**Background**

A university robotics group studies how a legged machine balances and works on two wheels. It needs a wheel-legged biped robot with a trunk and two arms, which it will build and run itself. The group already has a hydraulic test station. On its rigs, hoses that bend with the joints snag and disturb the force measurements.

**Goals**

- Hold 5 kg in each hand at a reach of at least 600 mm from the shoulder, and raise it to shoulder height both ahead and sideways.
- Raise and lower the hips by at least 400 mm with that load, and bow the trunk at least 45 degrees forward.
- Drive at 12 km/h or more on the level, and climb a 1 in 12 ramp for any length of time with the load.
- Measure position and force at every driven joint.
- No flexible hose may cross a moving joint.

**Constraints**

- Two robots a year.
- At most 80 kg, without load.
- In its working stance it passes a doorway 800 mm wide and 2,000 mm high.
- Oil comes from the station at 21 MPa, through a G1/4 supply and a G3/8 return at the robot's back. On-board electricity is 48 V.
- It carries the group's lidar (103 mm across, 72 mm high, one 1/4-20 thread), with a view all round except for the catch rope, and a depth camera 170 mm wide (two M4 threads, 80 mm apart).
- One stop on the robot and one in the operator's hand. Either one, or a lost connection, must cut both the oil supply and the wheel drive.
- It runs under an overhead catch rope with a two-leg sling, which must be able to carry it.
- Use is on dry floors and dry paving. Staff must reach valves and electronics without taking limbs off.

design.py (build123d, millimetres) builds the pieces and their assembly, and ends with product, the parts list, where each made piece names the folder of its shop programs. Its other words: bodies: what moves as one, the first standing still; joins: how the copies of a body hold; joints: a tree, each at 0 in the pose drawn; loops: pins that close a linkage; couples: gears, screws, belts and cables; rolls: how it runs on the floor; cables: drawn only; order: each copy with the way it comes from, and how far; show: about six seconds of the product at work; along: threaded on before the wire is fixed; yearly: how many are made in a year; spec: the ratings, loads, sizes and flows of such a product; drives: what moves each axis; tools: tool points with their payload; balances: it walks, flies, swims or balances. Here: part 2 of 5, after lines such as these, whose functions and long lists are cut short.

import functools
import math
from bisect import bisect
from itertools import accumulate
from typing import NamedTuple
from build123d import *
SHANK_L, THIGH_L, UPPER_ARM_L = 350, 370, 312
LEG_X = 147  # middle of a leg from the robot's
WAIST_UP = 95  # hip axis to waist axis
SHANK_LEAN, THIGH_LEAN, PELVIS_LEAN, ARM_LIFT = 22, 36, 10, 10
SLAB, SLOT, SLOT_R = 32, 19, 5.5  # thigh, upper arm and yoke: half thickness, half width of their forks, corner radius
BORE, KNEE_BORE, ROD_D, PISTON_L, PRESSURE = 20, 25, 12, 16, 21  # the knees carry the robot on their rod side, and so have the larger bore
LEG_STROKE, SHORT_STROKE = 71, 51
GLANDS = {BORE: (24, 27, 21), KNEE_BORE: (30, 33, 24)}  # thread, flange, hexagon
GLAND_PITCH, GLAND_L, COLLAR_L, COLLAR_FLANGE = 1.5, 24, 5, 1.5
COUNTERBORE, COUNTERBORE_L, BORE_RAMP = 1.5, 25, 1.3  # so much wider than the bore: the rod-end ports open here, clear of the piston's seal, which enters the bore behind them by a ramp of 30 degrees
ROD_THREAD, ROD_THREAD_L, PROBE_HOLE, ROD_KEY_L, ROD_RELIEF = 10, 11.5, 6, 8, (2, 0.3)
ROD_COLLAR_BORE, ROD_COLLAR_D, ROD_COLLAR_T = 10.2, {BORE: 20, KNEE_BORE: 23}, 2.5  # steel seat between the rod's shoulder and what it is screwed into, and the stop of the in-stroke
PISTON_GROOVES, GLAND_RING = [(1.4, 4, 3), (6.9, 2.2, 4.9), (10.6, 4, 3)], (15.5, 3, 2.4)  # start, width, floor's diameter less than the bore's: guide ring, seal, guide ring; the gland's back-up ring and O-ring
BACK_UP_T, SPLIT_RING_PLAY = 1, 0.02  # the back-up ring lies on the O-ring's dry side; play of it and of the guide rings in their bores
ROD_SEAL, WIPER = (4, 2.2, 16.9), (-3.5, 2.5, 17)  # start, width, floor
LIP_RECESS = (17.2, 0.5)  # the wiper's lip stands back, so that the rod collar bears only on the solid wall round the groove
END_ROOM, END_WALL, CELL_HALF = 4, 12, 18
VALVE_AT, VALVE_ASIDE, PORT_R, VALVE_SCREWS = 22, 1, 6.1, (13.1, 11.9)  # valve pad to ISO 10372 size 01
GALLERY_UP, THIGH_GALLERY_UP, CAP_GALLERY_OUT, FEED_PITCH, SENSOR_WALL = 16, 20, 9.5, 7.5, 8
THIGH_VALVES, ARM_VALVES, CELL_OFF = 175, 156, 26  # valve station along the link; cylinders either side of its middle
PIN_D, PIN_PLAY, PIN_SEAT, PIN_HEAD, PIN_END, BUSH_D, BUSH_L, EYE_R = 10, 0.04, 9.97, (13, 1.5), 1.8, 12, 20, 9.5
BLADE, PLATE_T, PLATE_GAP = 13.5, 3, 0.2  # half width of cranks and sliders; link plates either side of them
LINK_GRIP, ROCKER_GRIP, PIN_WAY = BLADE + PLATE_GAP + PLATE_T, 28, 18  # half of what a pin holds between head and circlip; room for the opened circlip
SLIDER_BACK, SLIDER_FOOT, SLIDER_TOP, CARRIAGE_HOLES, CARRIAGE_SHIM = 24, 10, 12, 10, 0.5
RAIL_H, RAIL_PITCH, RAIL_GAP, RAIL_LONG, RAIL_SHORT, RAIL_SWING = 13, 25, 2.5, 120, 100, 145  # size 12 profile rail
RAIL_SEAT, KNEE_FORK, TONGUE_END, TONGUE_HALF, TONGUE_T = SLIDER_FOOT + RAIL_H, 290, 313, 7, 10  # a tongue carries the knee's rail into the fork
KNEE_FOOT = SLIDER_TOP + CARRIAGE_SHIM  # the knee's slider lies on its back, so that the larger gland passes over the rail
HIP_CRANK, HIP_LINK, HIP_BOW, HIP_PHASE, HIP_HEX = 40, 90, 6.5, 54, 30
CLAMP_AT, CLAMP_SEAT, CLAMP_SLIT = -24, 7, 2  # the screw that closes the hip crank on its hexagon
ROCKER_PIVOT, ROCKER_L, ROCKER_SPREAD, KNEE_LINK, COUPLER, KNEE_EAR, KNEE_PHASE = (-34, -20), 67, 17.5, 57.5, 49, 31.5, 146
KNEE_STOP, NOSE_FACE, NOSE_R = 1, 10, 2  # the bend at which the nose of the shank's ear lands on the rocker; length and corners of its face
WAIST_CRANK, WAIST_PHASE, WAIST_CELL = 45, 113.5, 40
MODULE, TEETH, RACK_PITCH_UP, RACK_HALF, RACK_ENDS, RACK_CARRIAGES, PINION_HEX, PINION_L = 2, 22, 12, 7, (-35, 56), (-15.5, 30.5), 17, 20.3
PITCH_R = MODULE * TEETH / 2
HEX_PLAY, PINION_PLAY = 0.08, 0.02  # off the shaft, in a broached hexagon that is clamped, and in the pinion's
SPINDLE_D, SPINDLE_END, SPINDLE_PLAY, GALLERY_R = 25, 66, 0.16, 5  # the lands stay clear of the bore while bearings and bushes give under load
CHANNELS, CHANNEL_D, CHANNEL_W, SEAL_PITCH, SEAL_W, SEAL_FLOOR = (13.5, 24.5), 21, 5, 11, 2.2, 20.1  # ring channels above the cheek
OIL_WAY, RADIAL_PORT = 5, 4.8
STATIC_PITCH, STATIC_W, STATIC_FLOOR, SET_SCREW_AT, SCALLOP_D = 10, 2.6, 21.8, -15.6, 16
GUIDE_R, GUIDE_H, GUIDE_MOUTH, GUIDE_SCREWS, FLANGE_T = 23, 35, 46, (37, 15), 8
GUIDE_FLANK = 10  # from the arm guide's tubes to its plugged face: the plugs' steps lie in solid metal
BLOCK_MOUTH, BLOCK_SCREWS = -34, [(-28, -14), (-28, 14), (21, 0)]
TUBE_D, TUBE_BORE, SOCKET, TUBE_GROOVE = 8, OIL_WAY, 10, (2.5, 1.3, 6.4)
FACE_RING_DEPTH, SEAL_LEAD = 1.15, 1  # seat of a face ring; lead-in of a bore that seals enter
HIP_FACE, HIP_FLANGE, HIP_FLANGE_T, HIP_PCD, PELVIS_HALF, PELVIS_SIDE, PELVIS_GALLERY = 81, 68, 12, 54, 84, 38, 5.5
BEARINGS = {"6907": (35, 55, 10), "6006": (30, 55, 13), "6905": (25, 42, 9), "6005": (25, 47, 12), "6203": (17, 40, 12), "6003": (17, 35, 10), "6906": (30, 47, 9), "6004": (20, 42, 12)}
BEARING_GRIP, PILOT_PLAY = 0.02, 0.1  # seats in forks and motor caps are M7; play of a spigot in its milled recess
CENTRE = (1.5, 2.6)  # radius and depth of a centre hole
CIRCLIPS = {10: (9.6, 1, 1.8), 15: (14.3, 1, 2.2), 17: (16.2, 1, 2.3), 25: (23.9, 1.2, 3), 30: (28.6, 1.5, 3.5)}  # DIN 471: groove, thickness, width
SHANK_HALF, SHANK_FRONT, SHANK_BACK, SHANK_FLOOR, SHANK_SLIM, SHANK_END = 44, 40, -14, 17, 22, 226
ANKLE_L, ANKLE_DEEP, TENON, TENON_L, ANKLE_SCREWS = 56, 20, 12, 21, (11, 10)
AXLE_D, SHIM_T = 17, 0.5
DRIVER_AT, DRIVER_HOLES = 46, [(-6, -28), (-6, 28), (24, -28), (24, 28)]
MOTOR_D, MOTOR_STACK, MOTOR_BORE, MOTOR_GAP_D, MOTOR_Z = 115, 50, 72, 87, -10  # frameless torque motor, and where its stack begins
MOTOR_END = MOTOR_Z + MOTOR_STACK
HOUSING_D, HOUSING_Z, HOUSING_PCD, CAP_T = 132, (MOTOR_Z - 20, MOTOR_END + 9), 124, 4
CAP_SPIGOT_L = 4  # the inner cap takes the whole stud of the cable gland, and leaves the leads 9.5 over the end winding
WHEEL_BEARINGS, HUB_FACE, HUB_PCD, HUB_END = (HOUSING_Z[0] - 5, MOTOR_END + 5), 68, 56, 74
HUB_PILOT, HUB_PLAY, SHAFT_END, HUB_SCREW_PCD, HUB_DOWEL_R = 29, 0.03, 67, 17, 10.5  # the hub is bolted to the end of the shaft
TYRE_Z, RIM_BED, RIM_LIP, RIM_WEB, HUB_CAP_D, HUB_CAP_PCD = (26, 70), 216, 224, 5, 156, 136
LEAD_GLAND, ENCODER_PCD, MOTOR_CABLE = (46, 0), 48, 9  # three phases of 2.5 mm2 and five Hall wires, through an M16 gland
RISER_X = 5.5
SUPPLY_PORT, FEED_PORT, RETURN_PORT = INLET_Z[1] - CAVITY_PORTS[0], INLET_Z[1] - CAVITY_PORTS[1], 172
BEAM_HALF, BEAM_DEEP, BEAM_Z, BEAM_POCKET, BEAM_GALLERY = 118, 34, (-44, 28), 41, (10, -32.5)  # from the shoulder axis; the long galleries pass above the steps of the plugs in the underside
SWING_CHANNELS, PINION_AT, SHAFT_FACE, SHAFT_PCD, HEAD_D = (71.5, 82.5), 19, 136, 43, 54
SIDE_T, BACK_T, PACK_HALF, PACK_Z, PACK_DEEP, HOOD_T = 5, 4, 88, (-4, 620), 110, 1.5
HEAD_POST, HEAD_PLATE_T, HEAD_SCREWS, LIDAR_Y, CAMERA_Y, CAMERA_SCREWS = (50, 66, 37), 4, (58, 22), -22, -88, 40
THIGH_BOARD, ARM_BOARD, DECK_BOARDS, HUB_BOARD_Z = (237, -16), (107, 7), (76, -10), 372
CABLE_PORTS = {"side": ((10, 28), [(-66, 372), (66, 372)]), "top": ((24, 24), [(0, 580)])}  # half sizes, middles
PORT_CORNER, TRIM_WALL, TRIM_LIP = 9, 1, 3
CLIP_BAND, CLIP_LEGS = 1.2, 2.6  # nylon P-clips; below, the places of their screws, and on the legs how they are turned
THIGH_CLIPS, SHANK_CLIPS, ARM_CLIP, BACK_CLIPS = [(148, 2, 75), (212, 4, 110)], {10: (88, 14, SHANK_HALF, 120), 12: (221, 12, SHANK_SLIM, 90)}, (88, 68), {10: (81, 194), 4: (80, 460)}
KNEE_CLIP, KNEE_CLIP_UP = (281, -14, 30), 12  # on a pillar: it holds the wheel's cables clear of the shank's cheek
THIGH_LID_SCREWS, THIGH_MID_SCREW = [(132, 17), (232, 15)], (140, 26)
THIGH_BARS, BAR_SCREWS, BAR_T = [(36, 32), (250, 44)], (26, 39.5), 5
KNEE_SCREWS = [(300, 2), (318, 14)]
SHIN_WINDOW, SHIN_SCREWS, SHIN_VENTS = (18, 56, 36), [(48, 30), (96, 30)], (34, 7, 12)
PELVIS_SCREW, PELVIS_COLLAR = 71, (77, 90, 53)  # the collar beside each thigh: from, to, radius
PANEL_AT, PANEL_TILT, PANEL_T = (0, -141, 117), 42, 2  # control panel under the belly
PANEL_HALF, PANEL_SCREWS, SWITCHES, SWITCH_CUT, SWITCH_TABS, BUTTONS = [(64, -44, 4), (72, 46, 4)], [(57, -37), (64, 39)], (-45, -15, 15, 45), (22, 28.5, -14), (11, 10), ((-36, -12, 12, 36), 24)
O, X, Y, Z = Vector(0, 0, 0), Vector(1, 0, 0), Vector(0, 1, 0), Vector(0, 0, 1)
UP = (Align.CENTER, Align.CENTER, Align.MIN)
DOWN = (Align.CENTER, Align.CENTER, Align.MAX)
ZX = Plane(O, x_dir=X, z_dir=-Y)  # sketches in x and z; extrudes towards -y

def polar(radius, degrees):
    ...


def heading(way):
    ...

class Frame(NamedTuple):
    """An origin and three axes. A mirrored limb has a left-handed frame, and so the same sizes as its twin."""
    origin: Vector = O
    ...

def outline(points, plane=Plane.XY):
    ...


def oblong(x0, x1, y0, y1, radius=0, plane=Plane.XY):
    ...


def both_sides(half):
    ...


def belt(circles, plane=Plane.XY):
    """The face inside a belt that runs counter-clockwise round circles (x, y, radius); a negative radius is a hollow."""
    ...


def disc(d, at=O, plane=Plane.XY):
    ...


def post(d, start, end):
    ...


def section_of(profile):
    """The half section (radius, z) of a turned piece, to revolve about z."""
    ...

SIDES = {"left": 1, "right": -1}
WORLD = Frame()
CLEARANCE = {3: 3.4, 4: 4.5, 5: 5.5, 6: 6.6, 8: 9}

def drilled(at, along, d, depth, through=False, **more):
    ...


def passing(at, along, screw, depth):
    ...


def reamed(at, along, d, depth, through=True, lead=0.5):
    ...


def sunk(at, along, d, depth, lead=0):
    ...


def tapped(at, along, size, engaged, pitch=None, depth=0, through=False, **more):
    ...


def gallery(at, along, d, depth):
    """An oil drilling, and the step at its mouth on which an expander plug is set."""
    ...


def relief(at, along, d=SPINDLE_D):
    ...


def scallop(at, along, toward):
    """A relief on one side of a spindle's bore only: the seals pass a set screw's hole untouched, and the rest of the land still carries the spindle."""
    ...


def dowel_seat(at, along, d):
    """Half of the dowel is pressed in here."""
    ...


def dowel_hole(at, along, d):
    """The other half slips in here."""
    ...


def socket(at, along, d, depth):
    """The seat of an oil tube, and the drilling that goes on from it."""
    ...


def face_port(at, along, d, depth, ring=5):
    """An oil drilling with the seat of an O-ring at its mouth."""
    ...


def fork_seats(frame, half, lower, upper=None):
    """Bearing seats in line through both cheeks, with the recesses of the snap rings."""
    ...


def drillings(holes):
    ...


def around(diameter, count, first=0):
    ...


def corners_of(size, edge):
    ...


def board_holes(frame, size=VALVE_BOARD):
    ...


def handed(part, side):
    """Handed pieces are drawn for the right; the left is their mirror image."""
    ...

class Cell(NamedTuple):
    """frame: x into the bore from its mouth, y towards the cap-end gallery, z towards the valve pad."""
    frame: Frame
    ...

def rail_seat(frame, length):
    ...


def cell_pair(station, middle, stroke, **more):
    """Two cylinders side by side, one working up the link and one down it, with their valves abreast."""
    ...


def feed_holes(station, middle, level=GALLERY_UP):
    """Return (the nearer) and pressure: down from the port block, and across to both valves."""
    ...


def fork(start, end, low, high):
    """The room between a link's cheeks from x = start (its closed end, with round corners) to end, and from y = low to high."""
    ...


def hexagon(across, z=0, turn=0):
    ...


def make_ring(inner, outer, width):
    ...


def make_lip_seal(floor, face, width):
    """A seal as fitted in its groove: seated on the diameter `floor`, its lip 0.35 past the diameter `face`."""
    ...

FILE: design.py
def make_wheel_driver():
    with BuildPart() as driver:
        extrude(oblong(-32, 30, -23, 23, 2), 19)
        extrude(oblong(-32, 12, -37, 37, 2, Plane.XY.offset(13)), 6)
        extrude(oblong(-10, 28, -32, 32, 2), 3)
        add([post(3.4, (x, y, 0), (x, y, 3)) for x, y in DRIVER_HOLES] + [post(7, (x, y, 3), (x, y, 19)) for x, y in DRIVER_HOLES], mode=Mode.SUBTRACT)
    return driver.part


IMU_HOLES = corners_of((58, 22), 0)


def make_imu():
    with BuildPart() as imu:
        extrude(oblong(-24, 24, -16, 16, 2), 22)
        extrude(oblong(-33, 33, -16, 16, 2), 3)
        add([post(3.4, p, p + Z * 3) for p in IMU_HOLES], mode=Mode.SUBTRACT)
    return imu.part


def make_lidar(part):
    """A 16-channel puck, 103 across and 72 high: its base with the 1/4-20 thread, its window, its cap."""
    profile = {"base": [(3.175, 0), (50.5, 0), (51.5, 1), (51.5, 19), (0, 19), (0, 8), (3.175, 8)], "window": [(0, 19), (50.5, 19), (50.5, 57), (0, 57)], "cap": [(0, 57), (51.5, 57), (51.5, 72, 6), (0, 72)]}
    with BuildPart() as lidar:
        revolve(section_of(profile[part]), Axis.Z)
    return lidar.part


def make_camera():
    with BuildPart() as camera:
        extrude(oblong(-85, 85, -37, 0, 9, ZX), 17, both=True)
        with Locations(*(Plane((x, -17, -18.5), z_dir=-Y) for x in (-60, -20, 60))):
            Cylinder(8, 1.5, align=DOWN, mode=Mode.SUBTRACT)
        add([post(4, (s * CAMERA_SCREWS, 0, 0), (s * CAMERA_SCREWS, 0, -8)) for s in (-1, 1)], mode=Mode.SUBTRACT)
    return camera.part


def make_rocker_switch():
    with BuildPart() as switch:
        Box(25, 31, 2.2, align=UP)
        Box(SWITCH_CUT[0], SWITCH_CUT[1], 17, align=DOWN)
        extrude(outline([(-12, 2), (12, 2), (12, 7), (0, 4.5), (-12, 3.5)], Plane.YZ), 9.5, both=True)
        extrude(outline(both_sides([(SWITCH_CUT[1] / 2, -8), (SWITCH_CUT[1] / 2 + 0.5, -PANEL_T - 0.1)]), Plane.YZ), 3, both=True)  # snap wings
        with Locations((0, 0, -17)), GridLocations(*SWITCH_TABS, 2, 2):
            Box(6.3, 0.8, 9, align=DOWN)
    return switch.part


def make_push_button():
    with BuildPart() as button:
        revolve(section_of([(0, -20), (5, -20), (6, -16), (6, 0), (7, 0), (7, 1), (5, 2), (4.5, 3.5), (0, 3.5)]), Axis.Z)
    return button.part


def make_stop_button():
    with BuildPart() as button:
        revolve(section_of([(0, -40), (10.5, -40), (10.5, -14), (11, -14), (11, 0), (14.75, 0), (14.75, 11), (8, 11), (8, 20), (20, 20), (20, 39, 10), (0, 39)]), Axis.Z)
    return button.part


def make_main_switch():
    """A toggle breaker behind the panel, which its shoulder bears on at z = 0."""
    with BuildPart() as switch:
        extrude(oblong(-9.5, 9.5, -21, 21, 1), -32)
        Cylinder(6, 9, align=UP)
        add(post(3.5, (0, 0, 7), (0, 3, 22)))
    return switch.part


def make_charging_socket():
    with BuildPart() as socket_body:
        revolve(section_of([(0, -16), (5, -16), (5, -8), (6, -8), (6, 0), (7.5, 0), (7.5, 2), (6, 2), (6, 7), (0, 7)]), Axis.Z)
        add([post(1.2, p + Z * 7, p) for p in around(4, 2)], mode=Mode.SUBTRACT)
    return socket_body.part


def make_tether_socket():
    """A keyed push-pull socket, size 1B; its flange bears on z = 0."""
    with BuildPart() as socket_body:
        revolve(section_of([(0, -19), (4.5, -19), (4.5, -9), (6, -9), (6, 0), (7, 0), (7, 1), (6.5, 1.5), (4.5, 1.5), (4.5, -8), (0, -8)]), Axis.Z)
        extrude(oblong(-0.8, 0.8, 0, 5.2, 0, Plane.XY.offset(-4)), 6, mode=Mode.SUBTRACT)  # keyway
    return socket_body.part


def make_cable_gland():
    with BuildPart() as gland:
        revolve(section_of([(MOTOR_CABLE / 2, -8), (8, -8), (8, 0), (7.6, 0), (7.6, 5.5), (10.6, 5.5), (10.6, 19), (7.6, 25), (MOTOR_CABLE / 2, 25)]), Axis.Z)
        extrude(hexagon(19) - disc(MOTOR_CABLE), 3.5)
    return gland.part


def clip_reach(size):
    """From the cables' middle to the screw."""
    return size / 2 + 8


def make_cable_clip(size):
    middle = Y * (size / 2 + CLIP_BAND)
    with BuildPart() as clip:
        extrude(disc(size + 2 * CLIP_BAND, middle, ZX), 5, both=True)
        extrude(outline([(1, -5), (clip_reach(size) + 5, -5, 4), (clip_reach(size) + 5, 5, 4), (1, 5)]), CLIP_LEGS)
        extrude(disc(size, middle, ZX), 5, both=True, mode=Mode.SUBTRACT)
        add(post(4.4, X * clip_reach(size), (clip_reach(size), 0, CLIP_LEGS)), mode=Mode.SUBTRACT)
    return clip.part


def cable_port(name, grow=0, z=0):
    x, y = (half + grow for half in CABLE_PORTS[name][0])
    return oblong(-x, x, -y, y, PORT_CORNER + grow, Plane.XY.offset(z))


def make_edge_trim(name):
    """A rubber channel laid round a cable port of the back plate."""
    with BuildPart() as trim:
        extrude(cable_port(name, TRIM_LIP, -TRIM_WALL) - cable_port(name, -TRIM_WALL, -TRIM_WALL), BACK_T + 2 * TRIM_WALL)
        extrude(cable_port(name, TRIM_LIP + 1) - cable_port(name), BACK_T, mode=Mode.SUBTRACT)
    return trim.part


def make_panel_nut(thread, across, high):
    with BuildPart() as nut:
        extrude(hexagon(across) - disc(thread), high)
    return nut.part


def make_insert(size):
    with BuildPart() as insert:
        Cylinder(size / 2 + 0.5, 6, align=DOWN)
        Cylinder(size / 2, 6, align=DOWN, mode=Mode.SUBTRACT)
    return insert.part


# ================================================================ cylinder parts and linkages
def groove(start, width, floor, outside):
    return Pos(0, 0, start) * make_ring(*sorted((floor, outside)), width)


def rod_length(stroke):
    """From the piston's face to the rod's shoulder."""
    return COLLAR_L + GLAND_L + stroke


def make_piston_rod(stroke, bore=BORE):
    """Shoulder at z = 0, thread below it, piston at the top; hollow for the position probe. The thread runs out inside the rod collar, with no undercut.
    A key through the probe's port screws it into its slider, to 10 kN."""
    face, rod, piston, thread = rod_length(stroke), ROD_D / 2, bore / 2 - 0.1, ROD_THREAD / 2
    with BuildPart() as part:
        revolve(section_of([(0, CENTRE[1] - ROD_THREAD_L), (CENTRE[0], -ROD_THREAD_L), (thread - 0.8, -ROD_THREAD_L), (thread, 0.8 - ROD_THREAD_L), (thread, 0), (rod - 0.2, 0), (rod, 1.2),
                            (rod, face), (piston, face), (piston, face + PISTON_L - 0.4), (piston - 0.4, face + PISTON_L), (0, face + PISTON_L)]), Axis.Z)
        add([groove(face + start, width, bore - less, bore) for start, width, less in PISTON_GROOVES], mode=Mode.SUBTRACT)
        add(groove(face - ROD_RELIEF[0], ROD_RELIEF[0], ROD_D - 2 * ROD_RELIEF[1], bore), mode=Mode.SUBTRACT)  # run-out of the grinding wheel
        add(drilled((0, 0, face + PISTON_L), -Z, PROBE_HOLE, stroke + 4).solid(), mode=Mode.SUBTRACT)
        extrude(hexagon(PROBE_HOLE + HEX_PLAY, face + PISTON_L), -ROD_KEY_L, mode=Mode.SUBTRACT)
    return part.part


def make_piston_seal(bore=BORE):
    _, width, less = PISTON_GROOVES[1]
    return make_lip_seal(bore - less, bore, width - 0.2)


def make_guide_ring(bore=BORE):
    _, width, less = PISTON_GROOVES[0]
    return make_ring(bore - less, bore - SPLIT_RING_PLAY, width - 0.2)


def make_back_up_ring(bore=BORE):
    """Scarf-cut PTFE: it shuts the gap between gland and counterbore, into which 21 MPa would press the O-ring."""
    wide = bore + COUNTERBORE
    return make_ring(wide - GLAND_RING[2], wide - SPLIT_RING_PLAY, BACK_UP_T)


def make_rod_collar(bore=BORE):
    """At the full pull it bears on the gland with 52 MPa, at the knee with 43."""
    return make_ring(ROD_COLLAR_BORE, ROD_COLLAR_D[bore], ROD_COLLAR_T)


def make_gland(bore=BORE):
    """The flange bears on z = 0; the bronze bore guides the rod. A deep socket goes over the rod on to its hexagon."""
    (size, flange, across), wide, (ring, width, less) = GLANDS[bore], bore + COUNTERBORE, GLAND_RING
    thread, spigot, nose, guide, recess, lip = size / 2, wide / 2 - 0.03, bore / 2 - 2, ROD_D / 2 + 0.04, LIP_RECESS[0] / 2, LIP_RECESS[1] - COLLAR_L
    with BuildPart() as gland:
        revolve(section_of([(guide, lip), (recess, lip), (recess, -COLLAR_L), (flange / 2, -COLLAR_L), (flange / 2, 0), (thread - 1.1, 0), (thread - 1.1, 2.5), (thread, 2.5), (thread, 8), (thread - 1, 9),
                            (spigot, 9), (spigot, 19.2), (spigot - 0.5, 20), (nose, 20), (nose, GLAND_L), (guide + 0.4, GLAND_L), (guide, GLAND_L - 0.4)]), Axis.Z)
        add([groove(ring, width, wide - less, wide), groove(*ROD_SEAL, ROD_D), groove(*WIPER, ROD_D)], mode=Mode.SUBTRACT)
        extrude(disc(flange + 2, Z * -COLLAR_L) - hexagon(across, -COLLAR_L), COLLAR_L - COLLAR_FLANGE, mode=Mode.SUBTRACT)
    return gland.part


def bush_seat(at):
    return reamed(Vector(at) + Z * BLADE, -Z, BUSH_D, 2 * BLADE)


def rod_seat(x):
    return tapped((x, 0, 0), -X, ROD_THREAD, ROD_THREAD_L - ROD_COLLAR_T, 1, lead=0.3)


EYE_BACK, FOOT = SLIDER_BACK - ROD_COLLAR_T, SLIDER_FOOT - CARRIAGE_SHIM


def eye_holes(offset=0):
    return [bush_seat(Y * offset), rod_seat(EYE_BACK)]


CARRIAGE_SPOTS = [(i * CARRIAGE_HOLES, j * CARRIAGE_HOLES) for i in (-1, 1) for j in (-1, 1)]
SLIDER_HOLES = eye_holes() + [passing((x, SLIDER_TOP, z), -Y, 3, SLIDER_TOP + FOOT) for x, z in CARRIAGE_SPOTS]


def make_carriage_shim():
    """Cut from strips of 0.3 to 0.7. With the rod drawn in, the one that fills the gap is taken, and then the screws are tightened: so the rail doesn't force the rod against its gland."""
    with BuildPart() as shim:
        with BuildSketch():
            RectangleRounded(2 * BLADE, 2 * BLADE, 2)
            with Locations(*CARRIAGE_SPOTS):
                Circle(CLEARANCE[3] / 2, mode=Mode.SUBTRACT)
        extrude(amount=CARRIAGE_SHIM)
    return shim.part


def make_slider():
    with BuildPart() as slider:
        extrude(outline([(-14, -FOOT), (EYE_BACK, -FOOT), (EYE_BACK, 9), (15, SLIDER_TOP, 3), (-14, SLIDER_TOP, 1)]), BLADE, both=True)
        add(drillings(SLIDER_HOLES), mode=Mode.SUBTRACT)
    return slider.part


def make_rod_eye(offset=0):
    """The shoulder lift's has its pin off the rod's axis, towards the crank: that halves the bending of the rod."""
    with BuildPart() as eye:
        extrude(belt([(0, offset, EYE_R), (EYE_BACK - 1, -8, 1), (EYE_BACK - 1, 8, 1)]), BLADE, both=True)
        add(drillings(eye_holes(offset)), mode=Mode.SUBTRACT)
    return eye.part


def link_holes(length):
    return [reamed((x, 0, PLATE_T / 2), -Z, PIN_SEAT, PLATE_T, lead=0) for x in (0, length)]


def make_pin(grip):
    """A push fit in the plates and a running fit in the bush, with a head at one end and a circlip at the other."""
    r, (head, high), end = (PIN_D - PIN_PLAY) / 2, PIN_HEAD, grip + PIN_END
    with BuildPart() as pin:
        revolve(section_of([(0, -grip - high), (head / 2 - 0.4, -grip - high), (head / 2, 0.4 - grip - high), (head / 2, -grip), (r, -grip), (r, end - 0.3), (r - 0.3, end), (CENTRE[0], end), (0, end - CENTRE[1])]), Axis.Z)
        add(circlip_groove(PIN_D, grip), mode=Mode.SUBTRACT)
    return pin.part


def make_link(length, bow=0, waisted=False):
    """One of a pair of plates; to pass a spindle the hip's is bowed and the arm's waisted."""
    sides = [[], []]
    if bow:
        sides = [[(0.4 * length, 33 - bow, 40)], [(0.4 * length, 47 - bow, -40)]]
    if waisted:
        sides = [[(12, -16.5, -10), (length - 12, -16.5, -10)], [(length - 12, 16.5, -10), (12, 16.5, -10)]]
    with BuildPart() as link:
        extrude(belt([(0, 0, EYE_R), *sides[0], (length, 0, EYE_R), *sides[1]]), PLATE_T / 2, both=True)
        add(drillings(link_holes(length)), mode=Mode.SUBTRACT)
    return link.part


HIP_CRANK_HOLES = [bush_seat((HIP_CRANK, 0, 0)), sunk((CLAMP_AT, -20, 0), Y, 11, 20 - CLAMP_SEAT), passing((CLAMP_AT, -CLAMP_SEAT, 0), Y, 6, CLAMP_SEAT), tapped((CLAMP_AT, 0, 0), Y, 6, 17, through=True)]


def make_hip_crank():
    """Slit behind the hexagon and drawn shut by a screw, so that the hip has no play. The neck is hollow where the rail's end passes."""
    with BuildPart() as crank:
        extrude(belt([(0, 0, 23), (28.5, -17.5, -7.5), (HIP_CRANK, 0, EYE_R), (30, 13, -6.8), (0, 0, 23), (CLAMP_AT + 2, 0, 10)]), BLADE, both=True)
        extrude(hexagon(HIP_HEX), BLADE, both=True, mode=Mode.SUBTRACT)
        Box(2 * HIP_HEX, CLAMP_SLIT, 2 * BLADE, align=(Align.MAX, Align.CENTER, Align.CENTER), mode=Mode.SUBTRACT)
        add(drillings(HIP_CRANK_HOLES), mode=Mode.SUBTRACT)
    return crank.part


ROCKER_EYES = [O, polar(ROCKER_L, 0), polar(ROCKER_L, -ROCKER_SPREAD)]  # pivot, slider's link, coupler
ROCKER_HOLES = [bush_seat(p) for p in ROCKER_EYES]


def make_knee_rocker():
    _, drive, out = ROCKER_EYES
    with BuildPart() as rocker:
        extrude(belt([(0, 0, EYE_R), (out.X, out.Y, EYE_R), (drive.X, drive.Y, EYE_R), (54, 14, -9)]), BLADE, both=True)
        extrude(oblong(19, 57.5, -8.5, 8.5, 3.5, ZX.offset(-12)), 23.5, mode=Mode.SUBTRACT)  # the rail's end and its tongue dip in here
        extrude(oblong(19, 40, -8.5, 8.5, 3.5, ZX), 30, mode=Mode.SUBTRACT)
        add(drillings(ROCKER_HOLES), mode=Mode.SUBTRACT)
    return rocker.part


RACK_FLANGE, BACKLASH, RACK_BACK = 6.5, 0.05, RACK_ENDS[1] - ROD_COLLAR_T
RACK_SCREWS = [(middle + x, RACK_FLANGE - FOOT, z) for middle in RACK_CARRIAGES for x, z in CARRIAGE_SPOTS]  # two carriages take the teeth's moment
RACK_HOLES = [rod_seat(RACK_BACK)] + [passing(p, -Y, 3, RACK_FLANGE) for p in RACK_SCREWS]
RACK_GAPS = [k * math.pi * MODULE for k in range(-5, 7)]


def make_rack(teeth=True):
    half = lambda up: math.pi * MODULE / 4 + BACKLASH / 2 + up * math.tan(math.radians(20))
    with BuildPart() as rack:
        extrude(oblong(RACK_ENDS[0], RACK_BACK, -FOOT, RACK_PITCH_UP + MODULE), RACK_HALF, both=True)
        extrude(oblong(RACK_ENDS[0], RACK_BACK, -BLADE, BLADE, 0, ZX.offset(FOOT - RACK_FLANGE)), RACK_FLANGE)
        for x in RACK_GAPS * teeth:
            flank = [(half(up), RACK_PITCH_UP + up) for up in (-1.25 * MODULE, MODULE + 1)]
            extrude(outline([(x + u, y) for u, y in both_sides(flank)]), RACK_HALF, both=True, mode=Mode.SUBTRACT)
        add(drillings(RACK_HOLES), mode=Mode.SUBTRACT)
    return rack.part


def make_pinion(teeth=True):
    base, root, tip = PITCH_R * math.cos(math.radians(20)), PITCH_R - 1.25 * MODULE, PITCH_R + MODULE
    involute = lambda r: math.tan(a := math.acos(min(base / r, 1))) - a
    half = lambda r: math.degrees((math.pi * MODULE / 2 - BACKLASH) / (2 * PITCH_R) + involute(PITCH_R) - involute(r))
    radii, edges = [base + (tip - base) * (k / 5) ** 1.5 for k in range(6)], []
    for turn in (360 * k / TEETH for k in range(TEETH)):
        rise, fall = [polar(r, turn - half(r)) for r in radii], [polar(r, turn + half(r)) for r in reversed(radii)]
        edges += [Edge.make_line(polar(root, turn - half(base)), rise[0]), Edge.make_spline(rise), Edge.make_three_point_arc(rise[-1], polar(tip, turn), fall[0]), Edge.make_spline(fall),
                  Edge.make_line(fall[-1], polar(root, turn + half(base))), Edge.make_three_point_arc(polar(root, turn + half(base)), polar(root, turn + 180 / TEETH), polar(root, turn + 360 / TEETH - half(base)))]
    with BuildPart() as pinion:
        extrude(Face(Wire(edges)) if teeth else disc(2 * tip), 2 * RACK_HALF)
        Cylinder(14, PINION_L, align=UP)
        extrude(hexagon(PINION_HEX), PINION_L, mode=Mode.SUBTRACT)
    return pinion.part


# ================================================================ oil joints
def ring_channels(channels):
    return [groove(z - CHANNEL_W / 2, CHANNEL_W, CHANNEL_D, SPINDLE_D) for z in channels]


def swivel_grooves(channels):
    """Two ring channels between three seals of one diameter, so that the oil gives no thrust."""
    return ring_channels(channels) + [groove(z, SEAL_W, SEAL_FLOOR, SPINDLE_D) for z in seal_places(channels)]


def seal_places(channels):
    return [channels[0] + (k - 0.5) * SEAL_PITCH - SEAL_W / 2 for k in range(3)]


def radial_ports(channels, way=Y):
    return [drilled(way * s * CHANNEL_D / 2 + Z * z, -way * s, RADIAL_PORT, CHANNEL_D / 2 - GALLERY_R) for s, z in zip((-1, 1), channels)]


def circlip_groove(shaft, z):
    return groove(z, CIRCLIPS[shaft][1] + 0.1, CIRCLIPS[shaft][0], shaft + 1)


GUIDE_CHANNELS = [SLAB + z for z in CHANNELS]
END_GALLERIES = [h for s in (-1, 1) for h in gallery((0, s * GALLERY_R, SPINDLE_END), -Z, 5.2, SPINDLE_END + STATIC_PITCH / 2 + 1)]
SWIVEL_R = (SPINDLE_D - SPINDLE_PLAY) / 2
SWIVEL_END = [(SWIVEL_R, SPINDLE_END - 1.2), (SWIVEL_R - 0.5, SPINDLE_END), (0, SPINDLE_END)]
STATIC_CHANNELS = (-STATIC_PITCH / 2, STATIC_PITCH / 2)
SPINDLE_HOLES = END_GALLERIES + radial_ports(GUIDE_CHANNELS) + radial_ports(STATIC_CHANNELS)


def make_spindle():
    """Waist and shoulder lift: it leads the oil between the lug that it is fixed in and the guide on its end."""
    with BuildPart() as spindle:
        revolve(section_of([(0, -SLAB - 3), (14, -SLAB - 3), (14.5, -SLAB - 2.5), (14.5, -SLAB), (SPINDLE_D / 2 - 0.005, -SLAB), (SPINDLE_D / 2 - 0.005, SLAB + 0.5), (SWIVEL_R, SLAB + 0.5), *SWIVEL_END]), Axis.Z)
        add(swivel_grooves(GUIDE_CHANNELS) + [circlip_groove(SPINDLE_D, SLAB)], mode=Mode.SUBTRACT)
        add(ring_channels(STATIC_CHANNELS) + [groove(k * STATIC_PITCH - STATIC_W / 2, STATIC_W, STATIC_FLOOR, SPINDLE_D) for k in (-1, 0, 1)], mode=Mode.SUBTRACT)
        add(drillings(SPINDLE_HOLES), mode=Mode.SUBTRACT)
    return spindle.part


HIP_FOOT = HIP_FACE - LEG_X
HIP_BOLTS = around(HIP_PCD, 6, 0)
HIP_DOWEL = {side: polar(HIP_PCD / 2, 30 * s) + Z * HIP_FOOT for side, s in SIDES.items()}  # each spindle goes on one way only, and on its own side
HIP_HEX_TURN = HIP_PHASE - PELVIS_LEAN  # its corner points along the crank


def hip_spindle_holes(side):
    """On either side the rear gallery carries the pressure, and leads it to the outer channel."""
    return [*END_GALLERIES, *radial_ports(GUIDE_CHANNELS, -Y * SIDES[side]), *(h for s in (-1, 1) for h in face_port((0, s * PELVIS_GALLERY, HIP_FOOT), Z, 6, 66, 6)),
            *(passing(p + Z * HIP_FOOT, Z, 8, HIP_FLANGE_T) for p in HIP_BOLTS), dowel_hole(HIP_DOWEL[side], Z, 6)]


def make_hip_spindle(side):
    """Bolted to the pelvis: carries the thigh's bearings, the crank on its hexagon, and the oil."""
    flange, seat = (HIP_FLANGE - PILOT_PLAY) / 2, SLAB - BEARINGS["6006"][2]
    with BuildPart() as spindle:
        revolve(section_of([(0, HIP_FOOT), (flange - 0.5, HIP_FOOT), (flange, HIP_FOOT + 0.5), (flange, HIP_FOOT + HIP_FLANGE_T), (20, HIP_FOOT + HIP_FLANGE_T, 0.8), (20, -SLAB), (17.495, -SLAB), (17.495, seat),
                            (14.995, seat), (14.995, SLAB + 3), (14.5, SLAB + 3.5), (SWIVEL_R, SLAB + 3.5), *SWIVEL_END]), Axis.Z)
        extrude(disc(40, Z * seat) - hexagon(HIP_HEX - HEX_PLAY, seat, HIP_HEX_TURN * SIDES[side]), -seat - BLADE, mode=Mode.SUBTRACT)
        add(swivel_grooves(GUIDE_CHANNELS) + [circlip_groove(30, SLAB)], mode=Mode.SUBTRACT)
        add(drillings(hip_spindle_holes(side)), mode=Mode.SUBTRACT)
    return spindle.part


SHAFT_BOLTS, SHAFT_FLANGE = around(SHAFT_PCD, 6, 0), BEAM_HALF + SIDE_T + 1
PINION_LEAD = [(8.8, PINION_AT), (9.98, PINION_AT + 1.2)]  # the hexagon's corners are chamfered, to find the pinion
SHAFT_DOWELS = [polar(SHAFT_PCD / 2, turn) for turn in (-30, 30)]  # they carry the swing's torque, and let the head go on one way only
SHAFT_HOLES = [*(drilled((0, s * GALLERY_R, SHAFT_FACE), -Z, 5, SHAFT_FACE - z + 1) for s, z in zip((-1, 1), SWING_CHANNELS)), *radial_ports(SWING_CHANNELS),
               *(passing(p + Z * SHAFT_FACE, -Z, 5, SHAFT_FACE - SHAFT_FLANGE) for p in SHAFT_BOLTS), *(sunk(p + Z * SHAFT_FLANGE, Z, 9, 5.5) for p in SHAFT_BOLTS), *(dowel_seat(p + Z * SHAFT_FACE, -Z, 6) for p in SHAFT_DOWELS)]


def make_shoulder_shaft():
    """z runs outward from the robot's middle: pinion, bush, oil joint, ball bearing, flange."""
    seat, hub = BEAM_HALF - BEARINGS["6906"][2], PINION_AT + PINION_L
    with BuildPart() as shaft:
        revolve(section_of([(0, PINION_AT - 3), (7, PINION_AT - 3), (7.5, PINION_AT - 2.5), (7.5, PINION_AT), *PINION_LEAD, (9.98, 61), (SWIVEL_R - 0.5, 61), (SWIVEL_R, 62.2), (SWIVEL_R, seat - 0.5), (14.5, seat - 0.5), (15, seat), (15, BEAM_HALF),
                            (16.5, BEAM_HALF), (16.5, SHAFT_FLANGE), (29, SHAFT_FLANGE), (29, SHAFT_FACE + 2), (HEAD_D / 2 + 0.4, SHAFT_FACE + 2), (HEAD_D / 2, SHAFT_FACE + 1.6), (HEAD_D / 2, SHAFT_FACE), (0, SHAFT_FACE)]), Axis.Z)
        extrude(disc(24, Z * PINION_AT) - hexagon(PINION_HEX - PINION_PLAY, PINION_AT), hub - PINION_AT, mode=Mode.SUBTRACT)
        add(swivel_grooves(SWING_CHANNELS) + [circlip_groove(15, PINION_AT - 1.1)], mode=Mode.SUBTRACT)
        add(drillings(SHAFT_HOLES), mode=Mode.SUBTRACT)
    return shaft.part


def guide_holes(aside):
    holes = [reamed(Z * 4, Z, SPINDLE_D, GUIDE_H - 4, lead=SEAL_LEAD), sunk(O, Z, 40, 4), dowel_hole((GUIDE_SCREWS[0], aside, 0), Z, 4)]
    holes += [passing((GUIDE_SCREWS[0], aside + s * GUIDE_SCREWS[1], FLANGE_T), -Z, 4, FLANGE_T) for s in (-1, 1)]
    for z in CHANNELS:
        holes += socket((GUIDE_MOUTH, aside, z), -X, OIL_WAY, GUIDE_MOUTH - (4 if aside else 10)) + [relief(Z * z, Z)]
        holes += gallery((4, aside + GUIDE_FLANK, z), -Y, 5.2, aside) if aside else []
    return holes


def make_oil_guide(aside=0, side="right"):
    """Turns with the link on the spindle's end, and leads pressure and return into two tubes. The arm's reaches over to the middle of the arm."""
    mouth, (x, y), flank = GUIDE_MOUTH, GUIDE_SCREWS, aside + GUIDE_FLANK
    if aside:
        body, foot = [(25, aside - 16, -8), (mouth - 1, aside - 7, 1), (mouth - 1, flank - 1, 1), (-1, flank - 2, 2)], [(x - 4, aside + y, 5), (-1, flank - 2, 2)]
    else:
        body, foot = [(27, -15, -7), (mouth - 1, -7, 1), (mouth - 1, 7, 1), (27, 15, -7)], []
    with BuildPart() as guide:
        extrude(belt([(0, 0, GUIDE_R), *body]), GUIDE_H)
        extrude(belt([(0, 0, GUIDE_R), (mouth - 5, aside - y, 5), (mouth - 5, aside + y, 5), *foot]), FLANGE_T)
        add(drillings(guide_holes(aside)), mode=Mode.SUBTRACT)
    return handed(guide.part, side)


BLOCK_H = CHANNELS[1] + 6.5

BLOCK_HOLES = [*(h for s, z in zip((-1, 1), CHANNELS) for h in socket((BLOCK_MOUTH, 0, z), X, OIL_WAY, s * FEED_PITCH - BLOCK_MOUTH) + face_port((s * FEED_PITCH, 0, 0), Z, OIL_WAY, z)),
               *(passing((x, y, FLANGE_T), -Z, 4, FLANGE_T) for x, y in BLOCK_SCREWS), dowel_hole((BLOCK_SCREWS[0][0], 0, 0), Z, 4)]


def make_port_block():
    """Stands between the valves, and turns the two tubes down into the link."""
    with BuildPart() as block:
        extrude(oblong(BLOCK_MOUTH, 15, -8.5, 8.5, 1), BLOCK_H)
        extrude(outline([(BLOCK_MOUTH, -19, 2), (-23, -19, 2), (-23, -8.5, 5.5), (26, -8.5, 3), (26, 8.5, 3), (-23, 8.5, 5.5), (-23, 19, 2), (BLOCK_MOUTH, 19, 2)]), FLANGE_T)
        add(drillings(BLOCK_HOLES), mode=Mode.SUBTRACT)
    return block.part


def tube_length(station):
    return station + BLOCK_MOUTH - GUIDE_MOUTH + 2 * SOCKET


def make_oil_tube(length):
    """A rigid tube that floats on an O-ring at each end."""
    start, width, floor = TUBE_GROOVE
    r = TUBE_D / 2 - 0.025
    with BuildPart() as tube:
        revolve(section_of([(TUBE_BORE / 2, 0), (r - 0.4, 0), (r, 0.8), (r, SOCKET + 2), (TUBE_D / 2, SOCKET + 2), (TUBE_D / 2, length - SOCKET - 2), (r, length - SOCKET - 2), (r, length - 0.8), (r - 0.4, length), (TUBE_BORE / 2, length)]), Axis.Z)
        add([groove(z, width, floor, TUBE_D) for z in (start, length - start - width)], mode=Mode.SUBTRACT)
    return tube.part


def make_axle(half):
    """Knee and elbow: a head at one end, a circlip at the other."""
    r = AXLE_D / 2 - 0.005
    with BuildPart() as axle:
        revolve(section_of([(0, -half - 2), (10, -half - 2), (10.5, -half - 1.5), (10.5, -half), (r, -half), (r, half + 2), (r - 0.5, half + 2.5), (CENTRE[0], half + 2.5), (0, half + 2.5 - CENTRE[1])]), Axis.Z)
        add(circlip_groove(AXLE_D, half), mode=Mode.SUBTRACT)
    return axle.part


# ================================================================ thigh: x from hip to knee, y forward, z outward
HIP_CELL, KNEE_CELL = cell_pair(THIGH_VALVES, 0, LEG_STROKE, feed=THIGH_GALLERY_UP)
KNEE_CELL = KNEE_CELL._replace(bore=KNEE_BORE, foot=KNEE_FOOT)
THIGH_EDGE_Y = CELL_OFF + CELL_HALF
PIVOT = Vector(THIGH_L + ROCKER_PIVOT[0], ROCKER_PIVOT[1], 0)
THIGH_HOLES = [*HIP_CELL.holes(), *KNEE_CELL.holes(), *feed_holes(THIGH_VALVES, 0, THIGH_GALLERY_UP), *rail_seat(HIP_CELL.rail(RAIL_LONG), RAIL_LONG), *rail_seat(KNEE_CELL.rail(RAIL_LONG), RAIL_LONG),
               *fork_seats(WORLD, SLAB, "6907", "6006"), *fork_seats(WORLD.inner((THIGH_L, 0, 0)), SLAB, "6203"), reamed(PIVOT + Z * ROCKER_GRIP, -Z, PIN_SEAT, 2 * ROCKER_GRIP, lead=0),
               *(sunk(PIVOT + Z * s * SLAB, -Z * s, PIN_WAY, SLAB - ROCKER_GRIP) for s in (-1, 1)), tapped((*KNEE_CLIP[:2], -SLAB), Z, 4, 6),
               *board_holes(WORLD.inner((*THIGH_BOARD, SLAB))), *(tapped((x, y, SLAB), -Z, 4, 7) for x, y in THIGH_LID_SCREWS),
               *(tapped((x, y, s * SLAB), -Z * s, 4, 7) for x, y in KNEE_SCREWS for s in (-1, 1)), *(tapped((x, y, -SLAB), Z, 4, 6) for x, y, _ in THIGH_CLIPS),
               *(tapped((x, y, s * BAR_SCREWS[0]), -Y, 4, 7) for x, y in THIGH_BARS for s in (-1, 1)), tapped((THIGH_MID_SCREW[0], THIGH_EDGE_Y, THIGH_MID_SCREW[1]), -Y, 4, 7)]


@functools.cache
def thigh_body():
    edge, hip_mouth, knee_mouth = THIGH_EDGE_Y, HIP_CELL.frame.origin.X, KNEE_CELL.frame.origin.X
    hip_end, knee_end, knee_seat = hip_mouth + HIP_CELL.length, knee_mouth - KNEE_CELL.length, CELL_OFF - KNEE_FOOT - RAIL_H
    with BuildPart() as thigh:
        extrude(belt([(0, 0, 32), (20, -52, -20), (66, 10 - edge, 10), (hip_end - 1, 1 - edge, 1), (hip_end + 9.5, -30.5, -9.5), (PIVOT.X, PIVOT.Y, 12), (THIGH_L, 0, 26), (298, 48, -20), (264, edge - 10, 10),
                      (knee_end + 1, edge - 1, 1), (knee_end - 9.5, 30.5, -9.5), (44, 29, 3)]), SLAB, both=True)
        for room in ((hip_mouth, -40, -edge, RAIL_SEAT - CELL_OFF), (36, -40, -edge, edge), (knee_end, -40, 7, edge), (knee_mouth, 410, knee_seat, edge), (TONGUE_END, 410, -edge, edge), (hip_end, 410, -edge, knee_seat - TONGUE_T)):
            add(fork(*room), mode=Mode.SUBTRACT)
        wide = GLANDS[KNEE_BORE][1] / 2 + SLOT_R  # the fork's round corners step aside for the flange of the knee's gland
        extrude(oblong(knee_mouth, knee_mouth + 2 * SLOT_R + 1, -wide, wide, SLOT_R, ZX.offset(-edge)), edge - knee_seat, mode=Mode.SUBTRACT)
        for s in (-1, 1):  # the rocker's cheeks pass either side of the tongue
            extrude(outline([(KNEE_FORK, s * TONGUE_HALF, SLOT_R), (KNEE_FORK, s * SLOT, SLOT_R), (PIVOT.X, s * SLOT), (PIVOT.X, s * TONGUE_HALF)], ZX), edge, both=True, mode=Mode.SUBTRACT)
        for x0, x1, y in ((56, 140, -CELL_OFF), (236, 274, CELL_OFF)):  # windows beside the sliders' pins
            extrude(oblong(x0, x1, y - PIN_WAY / 2, y + PIN_WAY / 2, 8.5), SLAB, both=True, mode=Mode.SUBTRACT)
        for cell in (HIP_CELL, KNEE_CELL):
            extrude(cell.pocket(), cell.sensor_floor - SLAB, mode=Mode.SUBTRACT)
        add(drillings(THIGH_HOLES), mode=Mode.SUBTRACT)
    return thigh.part


def make_thigh(side):
    return handed(thigh_body(), side)


# ================================================================ shank: x from knee to axle, y forward, z across
def tenon_holes(x):
    return [passing((x, s * ANKLE_SCREWS[1], TENON), -Z, 6, 2 * TENON) for s in (-1, 1)]


SHANK_EAR = polar(KNEE_EAR, KNEE_PHASE)
SHANK_HOLES = [reamed((0, 0, SHANK_HALF), -Z, AXLE_D, 2 * SHANK_HALF), bush_seat(SHANK_EAR), *tenon_holes(SHANK_END + ANKLE_SCREWS[0]),
               *(tapped((x, y, s * SHANK_HALF), -Z * s, 4, 7) for x, y in SHIN_SCREWS for s in (-1, 1)), *(tapped((DRIVER_AT + x, SHANK_FRONT, z), -Y, 3, 5) for x, z in DRIVER_HOLES),
               *(tapped((x, y, s * half), -Z * s, 4, 6) for x, y, half, _ in SHANK_CLIPS.values() for s in (-1, 1))]


def shank_nose():
    """The stop of the straight knee, by the middles of its two corners: it lies flat on the rocker's flank, 9 degrees before the four-bar's dead centre."""
    ear, coupled, *_ = knee_linkage(KNEE_STOP)
    flank = (coupled - PIVOT).normalized()
    reach, turn = (ear - PIVOT).cross(flank).Z - EYE_R - NOSE_R, heading(flank) + KNEE_STOP
    return [SHANK_EAR + polar(reach, turn + 90) + polar(s * NOSE_FACE / 2, turn) for s in (1, -1)]


def make_shank():
    inner, end, front, nose = SLAB + SHIM_T, SHANK_END + TENON_L, SHANK_FRONT, shank_nose()
    with BuildPart() as shank:
        extrude(belt([(0, 0, 22), (60, SHANK_BACK - 40, -40), (125, SHANK_BACK - 40, -40), (SHANK_END - 10, 10 - ANKLE_DEEP, 10), (end - 1, 1 - ANKLE_DEEP, 1), (end - 1, ANKLE_DEEP - 1, 1), (200, ANKLE_DEEP + 40, -40), (104, front - 20, 20), (14, front - 10, 10)]), SHANK_HALF, both=True)
        plan = [(-40, SHANK_HALF), (110, SHANK_HALF, 10), (150, SHANK_SLIM, 20), (SHANK_END, SHANK_SLIM), (SHANK_END, TENON - 0.02), (end, TENON - 0.02)]
        extrude(outline(plan + [(p[0], -p[1], *p[2:]) for p in reversed(plan)], ZX), 60, both=True, mode=Mode.INTERSECT)
        extrude(belt([(SHANK_EAR.X, SHANK_EAR.Y, EYE_R), (20, SHANK_FLOOR + 1, 1), (14, front - 10, 10)]), BLADE, both=True)  # ear of the coupler
        extrude(outline([(-40, -inner), (108, -inner, 7), (108, inner, 7), (-40, inner)], ZX.offset(-SHANK_FLOOR)), 50, mode=Mode.SUBTRACT)  # the thigh folds in here
        extrude(oblong(42, 100, -22, 22, 7, ZX.offset(8 - front)), 20, mode=Mode.SUBTRACT)
        for s in (-1, 1):
            extrude(outline([(-40, s * BLADE), (32, s * BLADE, SLOT_R), (32, s * inner, SLOT_R), (-40, s * inner)], ZX), 60, both=True, mode=Mode.SUBTRACT)
            extrude(outline([(124, -8, 7), (216, -13, 7), (216, 13, 7), (124, 29, 7)], Plane.XY.offset(s * 6)), s * 40, mode=Mode.SUBTRACT)
        extrude(belt([(SHANK_EAR.X, SHANK_EAR.Y, EYE_R), *((p.X, p.Y, NOSE_R) for p in nose), (-12, nose[-1].Y - NOSE_R, 0), (-12, 24, 0)]), BLADE, both=True)
        add(drillings(SHANK_HOLES), mode=Mode.SUBTRACT)
    return shank.part


ANKLE_SPOTS = [(x, s * ANKLE_SCREWS[1]) for x in (ANKLE_SCREWS[0], ANKLE_L - ANKLE_SCREWS[0]) for s in (-1, 1)]
ANKLE_CHEEK = SHANK_SLIM - TENON
ANKLE_HOLES = [h for x, y in ANKLE_SPOTS for h in (passing((x, y, -SHANK_SLIM), Z, 6, ANKLE_CHEEK), tapped((x, y, SHANK_SLIM), -Z, 6, ANKLE_CHEEK, through=True))]


def make_ankle_block():
    with BuildPart() as block:
        extrude(outline(both_sides([(ANKLE_DEEP, -SHANK_SLIM, 3), (ANKLE_DEEP, SHANK_SLIM, 3)]), Plane.YZ), ANKLE_L)
        for x0, x1 in ((-10, TENON_L + 4.5), (ANKLE_L - TENON_L - 4.5, ANKLE_L + 10)):
            extrude(oblong(x0, x1, -TENON, TENON, 4, ZX), ANKLE_DEEP, both=True, mode=Mode.SUBTRACT)
        add(drillings(ANKLE_HOLES), mode=Mode.SUBTRACT)
    return block.part


# ================================================================ hub motor and wheel: x up the shank, z outward from the leg's middle
HOUSING_NECK = SHANK_L - SHANK_END - ANKLE_L
HOUSING_BOLTS = around(HOUSING_PCD, 6, 30)
STATOR_STEP = MOTOR_D - 4
HOUSING_HOLES = [*tenon_holes(HOUSING_NECK + ANKLE_SCREWS[0]), *(tapped(p + Z * z, Z * s, 4, 8) for p in HOUSING_BOLTS for z, s in zip(HOUSING_Z, (1, -1)))]


def make_motor_housing():
    low, high = HOUSING_Z
    with BuildPart() as housing:
        extrude(belt([(0, 0, HOUSING_D / 2), (HOUSING_NECK - 1, 1 - ANKLE_DEEP, 1), (HOUSING_NECK - 1, ANKLE_DEEP - 1, 1)], Plane.XY.offset(low)), high - low)
        flank = [(HOUSING_NECK + 5.5, -ANKLE_DEEP - 8.5, -9.5), (HOUSING_NECK + TENON_L - 1, 2 - ANKLE_DEEP, 1)]
        extrude(belt([(0, 0, HOUSING_D / 2), *flank, *((x, -y, r) for x, y, r in reversed(flank))]), TENON - 0.1, both=True)  # tenon
        revolve(section_of([(0, low), (MOTOR_D / 2 + 0.5, low), (MOTOR_D / 2 + 0.025, low + 0.5), (MOTOR_D / 2 + 0.025, MOTOR_END), (STATOR_STEP / 2, MOTOR_END), (STATOR_STEP / 2, high), (0, high)]), Axis.Z, mode=Mode.SUBTRACT)
        add(drillings(HOUSING_HOLES), mode=Mode.SUBTRACT)
    return housing.part


INNER_CAP_FACE = WHEEL_BEARINGS[0] - 2
INNER_CAP_HOLES = [*(passing(p + Z * (HOUSING_Z[0] - CAP_T), Z, 4, CAP_T) for p in HOUSING_BOLTS), *(tapped(p + Z * INNER_CAP_FACE, Z, 3, 6) for p in around(ENCODER_PCD, 2, 90)),
                   tapped((*LEAD_GLAND, HOUSING_Z[0] - CAP_T), Z, 16, CAP_T + CAP_SPIGOT_L, 1.5, through=True)]
OUTER_CAP_HOLES = [passing(p + Z * (HOUSING_Z[1] + CAP_T), -Z, 4, CAP_T) for p in HOUSING_BOLTS]


def make_inner_cap():
    z, seat, (_, d, wide), spigot = HOUSING_Z[0], WHEEL_BEARINGS[0], BEARINGS["6004"], (MOTOR_D + 0.05 - PILOT_PLAY) / 2
    d -= BEARING_GRIP
    with BuildPart() as cap:
        revolve(section_of([(18, INNER_CAP_FACE), (29, INNER_CAP_FACE), (32, z - CAP_T), (HOUSING_D / 2 - 1, z - CAP_T), (HOUSING_D / 2, z - CAP_T + 1), (HOUSING_D / 2, z), (spigot, z), (spigot, z + CAP_SPIGOT_L - 0.5), (spigot - 0.5, z + CAP_SPIGOT_L),
                            (28, z + CAP_SPIGOT_L), (28, seat + wide), (d / 2 + 0.5, seat + wide), (d / 2, seat + wide - 0.5), (d / 2, seat), (18, seat)]), Axis.Z)
        add(drillings(INNER_CAP_HOLES), mode=Mode.SUBTRACT)
    return cap.part


def make_outer_cap():
    z, seat, (_, d, wide), spigot = HOUSING_Z[1], WHEEL_BEARINGS[1], BEARINGS["6006"], (STATOR_STEP - PILOT_PLAY) / 2
    d -= BEARING_GRIP
    with BuildPart() as cap:
        revolve(section_of([(d / 2 + 0.5, seat), (32, seat), (32, z - 1.8), (spigot - 0.5, z - 1.8), (spigot, z - 1.3), (spigot, z), (HOUSING_D / 2, z), (HOUSING_D / 2, z + CAP_T - 1), (HOUSING_D / 2 - 1, z + CAP_T),
                            (36, z + CAP_T), (31, seat + wide + 2), (24, seat + wide + 2), (24, seat + wide), (d / 2, seat + wide), (d / 2, seat + 0.5)]), Axis.Z)
        add(drillings(OUTER_CAP_HOLES), mode=Mode.SUBTRACT)
    return cap.part


HUB_START = WHEEL_BEARINGS[1] + BEARINGS["6006"][2]
HUB_MOUTH = HUB_START + 0.5
HUB_SCREWS, HUB_DOWEL = around(HUB_SCREW_PCD, 4, 45), Vector(HUB_DOWEL_R, 0, SHAFT_END)
WHEEL_SHAFT_HOLES = [*(tapped(p + Z * SHAFT_END, -Z, 6, 13) for p in HUB_SCREWS), dowel_seat(HUB_DOWEL, -Z, 4),
                     sunk(Z * WHEEL_BEARINGS[0], Z, 12, 1.5), sunk(Z * WHEEL_BEARINGS[0], Z, 6.1, 2),  # the steel keeps clear of the magnet's poles
                     *(drilled(p + Z * (MOTOR_Z - 2), Z, 15, MOTOR_STACK + 6, True) for p in around(53, 6))]


def make_wheel_shaft():
    (inner, outer), rotor, pilot = WHEEL_BEARINGS, MOTOR_BORE / 2 - 0.02, (HUB_PILOT - HUB_PLAY) / 2
    with BuildPart() as shaft:
        revolve(section_of([(0, inner), (9.5, inner), (10, inner + 0.5), (10, inner + 12), (12.5, inner + 12), (12.5, MOTOR_Z - 2), (rotor - 0.5, MOTOR_Z - 2), (rotor, MOTOR_Z - 1.5), (rotor, MOTOR_END + 2), (38, MOTOR_END + 2), (38, MOTOR_END + 4),
                            (18, MOTOR_END + 4), (18, outer), (15, outer), (15, HUB_START - 1), (pilot, HUB_START), (pilot, SHAFT_END - 0.5), (pilot - 0.5, SHAFT_END), (0, SHAFT_END)]), Axis.Z)
        add(drillings(WHEEL_SHAFT_HOLES), mode=Mode.SUBTRACT)
    return shaft.part


HUB_BOLTS = around(HUB_PCD, 6, 30)
HUB_HOLES = [*(tapped(p + Z * HUB_FACE, -Z, 5, 7, through=True) for p in HUB_BOLTS), *(passing(p + Z * HUB_END, -Z, 6, HUB_END - SHAFT_END) for p in HUB_SCREWS),
             dowel_hole(HUB_DOWEL, Z, 4)._replace(depth=HUB_END - SHAFT_END, through=True)]
HUB_CAP_BOLTS = around(HUB_CAP_PCD, 3)
RIM_HOLES = [*(passing(p + Z * (HUB_FACE + RIM_WEB), -Z, 5, RIM_WEB) for p in HUB_BOLTS), *(tapped(p + Z * (HUB_FACE + RIM_WEB), -Z, 4, RIM_WEB, through=True) for p in HUB_CAP_BOLTS),
             *(drilled(p + Z * (HUB_FACE + RIM_WEB), -Z, 25, RIM_WEB, True) for p in around(116, 6, 30)), *(drilled(p + Z * (HUB_FACE + RIM_WEB), -Z, 12, RIM_WEB, True) for p in around(182, 12, 15))]


def make_wheel_hub():
    """A cap over the shaft's pilot, clear of the bearing, and driven by a dowel. Four M6 screws of 10 kN each draw it on to the shaft's end:
    friction alone holds 55 N m against the motor's 23, and the joint stays shut under a tilting moment of 140 N m."""
    start, pilot = HUB_MOUTH, HUB_PILOT / 2
    with BuildPart() as hub:
        revolve(section_of([(0, SHAFT_END), (pilot, SHAFT_END), (pilot, start + 0.5), (pilot + 0.5, start), (18, start), (18, HUB_FACE - 7), (35, HUB_FACE - 7), (35, HUB_FACE),
                            (19.98, HUB_FACE), (19.98, HUB_END - 0.5), (19.5, HUB_END), (0, HUB_END)]), Axis.Z)
        add(drillings(HUB_HOLES), mode=Mode.SUBTRACT)
    return hub.part


def make_rim():
    (low, high), bed, lip, web = TYRE_Z, RIM_BED / 2, RIM_LIP / 2, HUB_FACE + RIM_WEB
    with BuildPart() as part:
        revolve(section_of([(20.5, HUB_FACE), (bed - 3, HUB_FACE, 2), (bed - 3, low), (lip, low), (lip, low + 3), (bed, low + 3), (bed, high - 3), (lip, high - 3), (lip, high), (bed, high), (bed - 5, web), (20, web), (20, HUB_FACE + 0.5)]), Axis.Z)
        add(drillings(RIM_HOLES), mode=Mode.SUBTRACT)
    return part.part


# ================================================================ pelvis: x along the hip axis, y back, z up
WAIST_TIP = Vector(0, -WAIST_CRANK * math.sin(math.radians(WAIST_PHASE - PELVIS_LEAN)), WAIST_UP + WAIST_CRANK * math.cos(math.radians(WAIST_PHASE - PELVIS_LEAN)))
LUG_R, IMU_FLOOR = 22, 14
PELVIS_ENDS = {side: Frame(X * s * LEG_X, Z, -Y * s, X * s) for side, s in SIDES.items()}
PELVIS_HOLES = [reamed((0.2 - SLOT, 0, WAIST_UP), X, SPINDLE_D, 2 * SLOT - 0.4, lead=SEAL_LEAD), reamed(WAIST_TIP + X * BLADE, -X, BUSH_D, 2 * BLADE), tapped((SET_SCREW_AT, LUG_R, WAIST_UP), -Y, 4, LUG_R - 11, through=True),
                *(h for s in (-1, 1) for h in (sunk((s * PELVIS_HALF, 0, 0), -X * s, HIP_FLANGE, PELVIS_HALF - HIP_FACE, 0.5), *(drilled((s * HIP_FACE, j * PELVIS_GALLERY, 0), -X * s, 6, HIP_FACE + 0.5) for j in (-1, 1)))),
                *(tapped(p + Z * HIP_FOOT, -Z, 8, 13).within(end) for end in PELVIS_ENDS.values() for p in HIP_BOLTS),
                *(h for s in (-1, 1) for h in gallery((s * STATIC_PITCH / 2, s * PELVIS_GALLERY, WAIST_UP + LUG_R), -Z, 5.2, 70) + gallery((s * STATIC_PITCH / 2, s * PELVIS_GALLERY, -PELVIS_SIDE), Z, 6, 90)),
                *(relief((x, 0, WAIST_UP), X) for x in STATIC_CHANNELS), scallop((SET_SCREW_AT, 0, WAIST_UP), X, Y), *(dowel_seat(HIP_DOWEL[side], -Z, 6).within(end) for side, end in PELVIS_ENDS.items()),
                *(tapped((p.X, -IMU_FLOOR, p.Y), Y, 3, 3) for p in IMU_HOLES), *(tapped((i * PELVIS_SCREW, j * PELVIS_SIDE, 0), -Y * j, 4, 7) for i in (-1, 1) for j in (-1, 1))]


def make_pelvis():
    side, top = PELVIS_SIDE, WAIST_UP + LUG_R
    with BuildPart() as pelvis:
        extrude(oblong(-side, side, -side, side, 28, Plane.YZ), PELVIS_HALF, both=True)
        extrude(belt([(-10, 10, 28), (10, 10, 28), (LUG_R + 20, 52, -20), (9, top - 13, 13), (-9, top - 13, 13), (-LUG_R - 20, 52, -20)], Plane.YZ), SLOT - 0.2, both=True)
        extrude(belt([(-9, top - 13, 13), (-42, WAIST_UP + 12, -10), (WAIST_TIP.Y, WAIST_TIP.Z, EYE_R), (-LUG_R - 10, WAIST_UP - 31, -10), (5 - LUG_R, WAIST_UP - 38, 5)], Plane.YZ), BLADE, both=True)
        for s in (-1, 1):
            extrude(oblong(-58, 58, -21, 21, 7, ZX.offset(s * IMU_FLOOR)), s * 30, mode=Mode.SUBTRACT)
        add(drillings(PELVIS_HOLES), mode=Mode.SUBTRACT)
    return pelvis.part


# ================================================================ waist yoke: x up from the waist axis, y forward, z to the left
WAIST_CYLINDER = Cell(Frame(Vector(ARM_VALVES - VALVE_AT, WAIST_CELL, 0)), SHORT_STROKE)
YOKE_TOP = ARM_VALVES - VALVE_AT + WAIST_CYLINDER.length
INLET_PORTS = [(RISER_X, FEED_PORT), (-RISER_X, RETURN_PORT)]  # pressure and return in the yoke's back: across, up
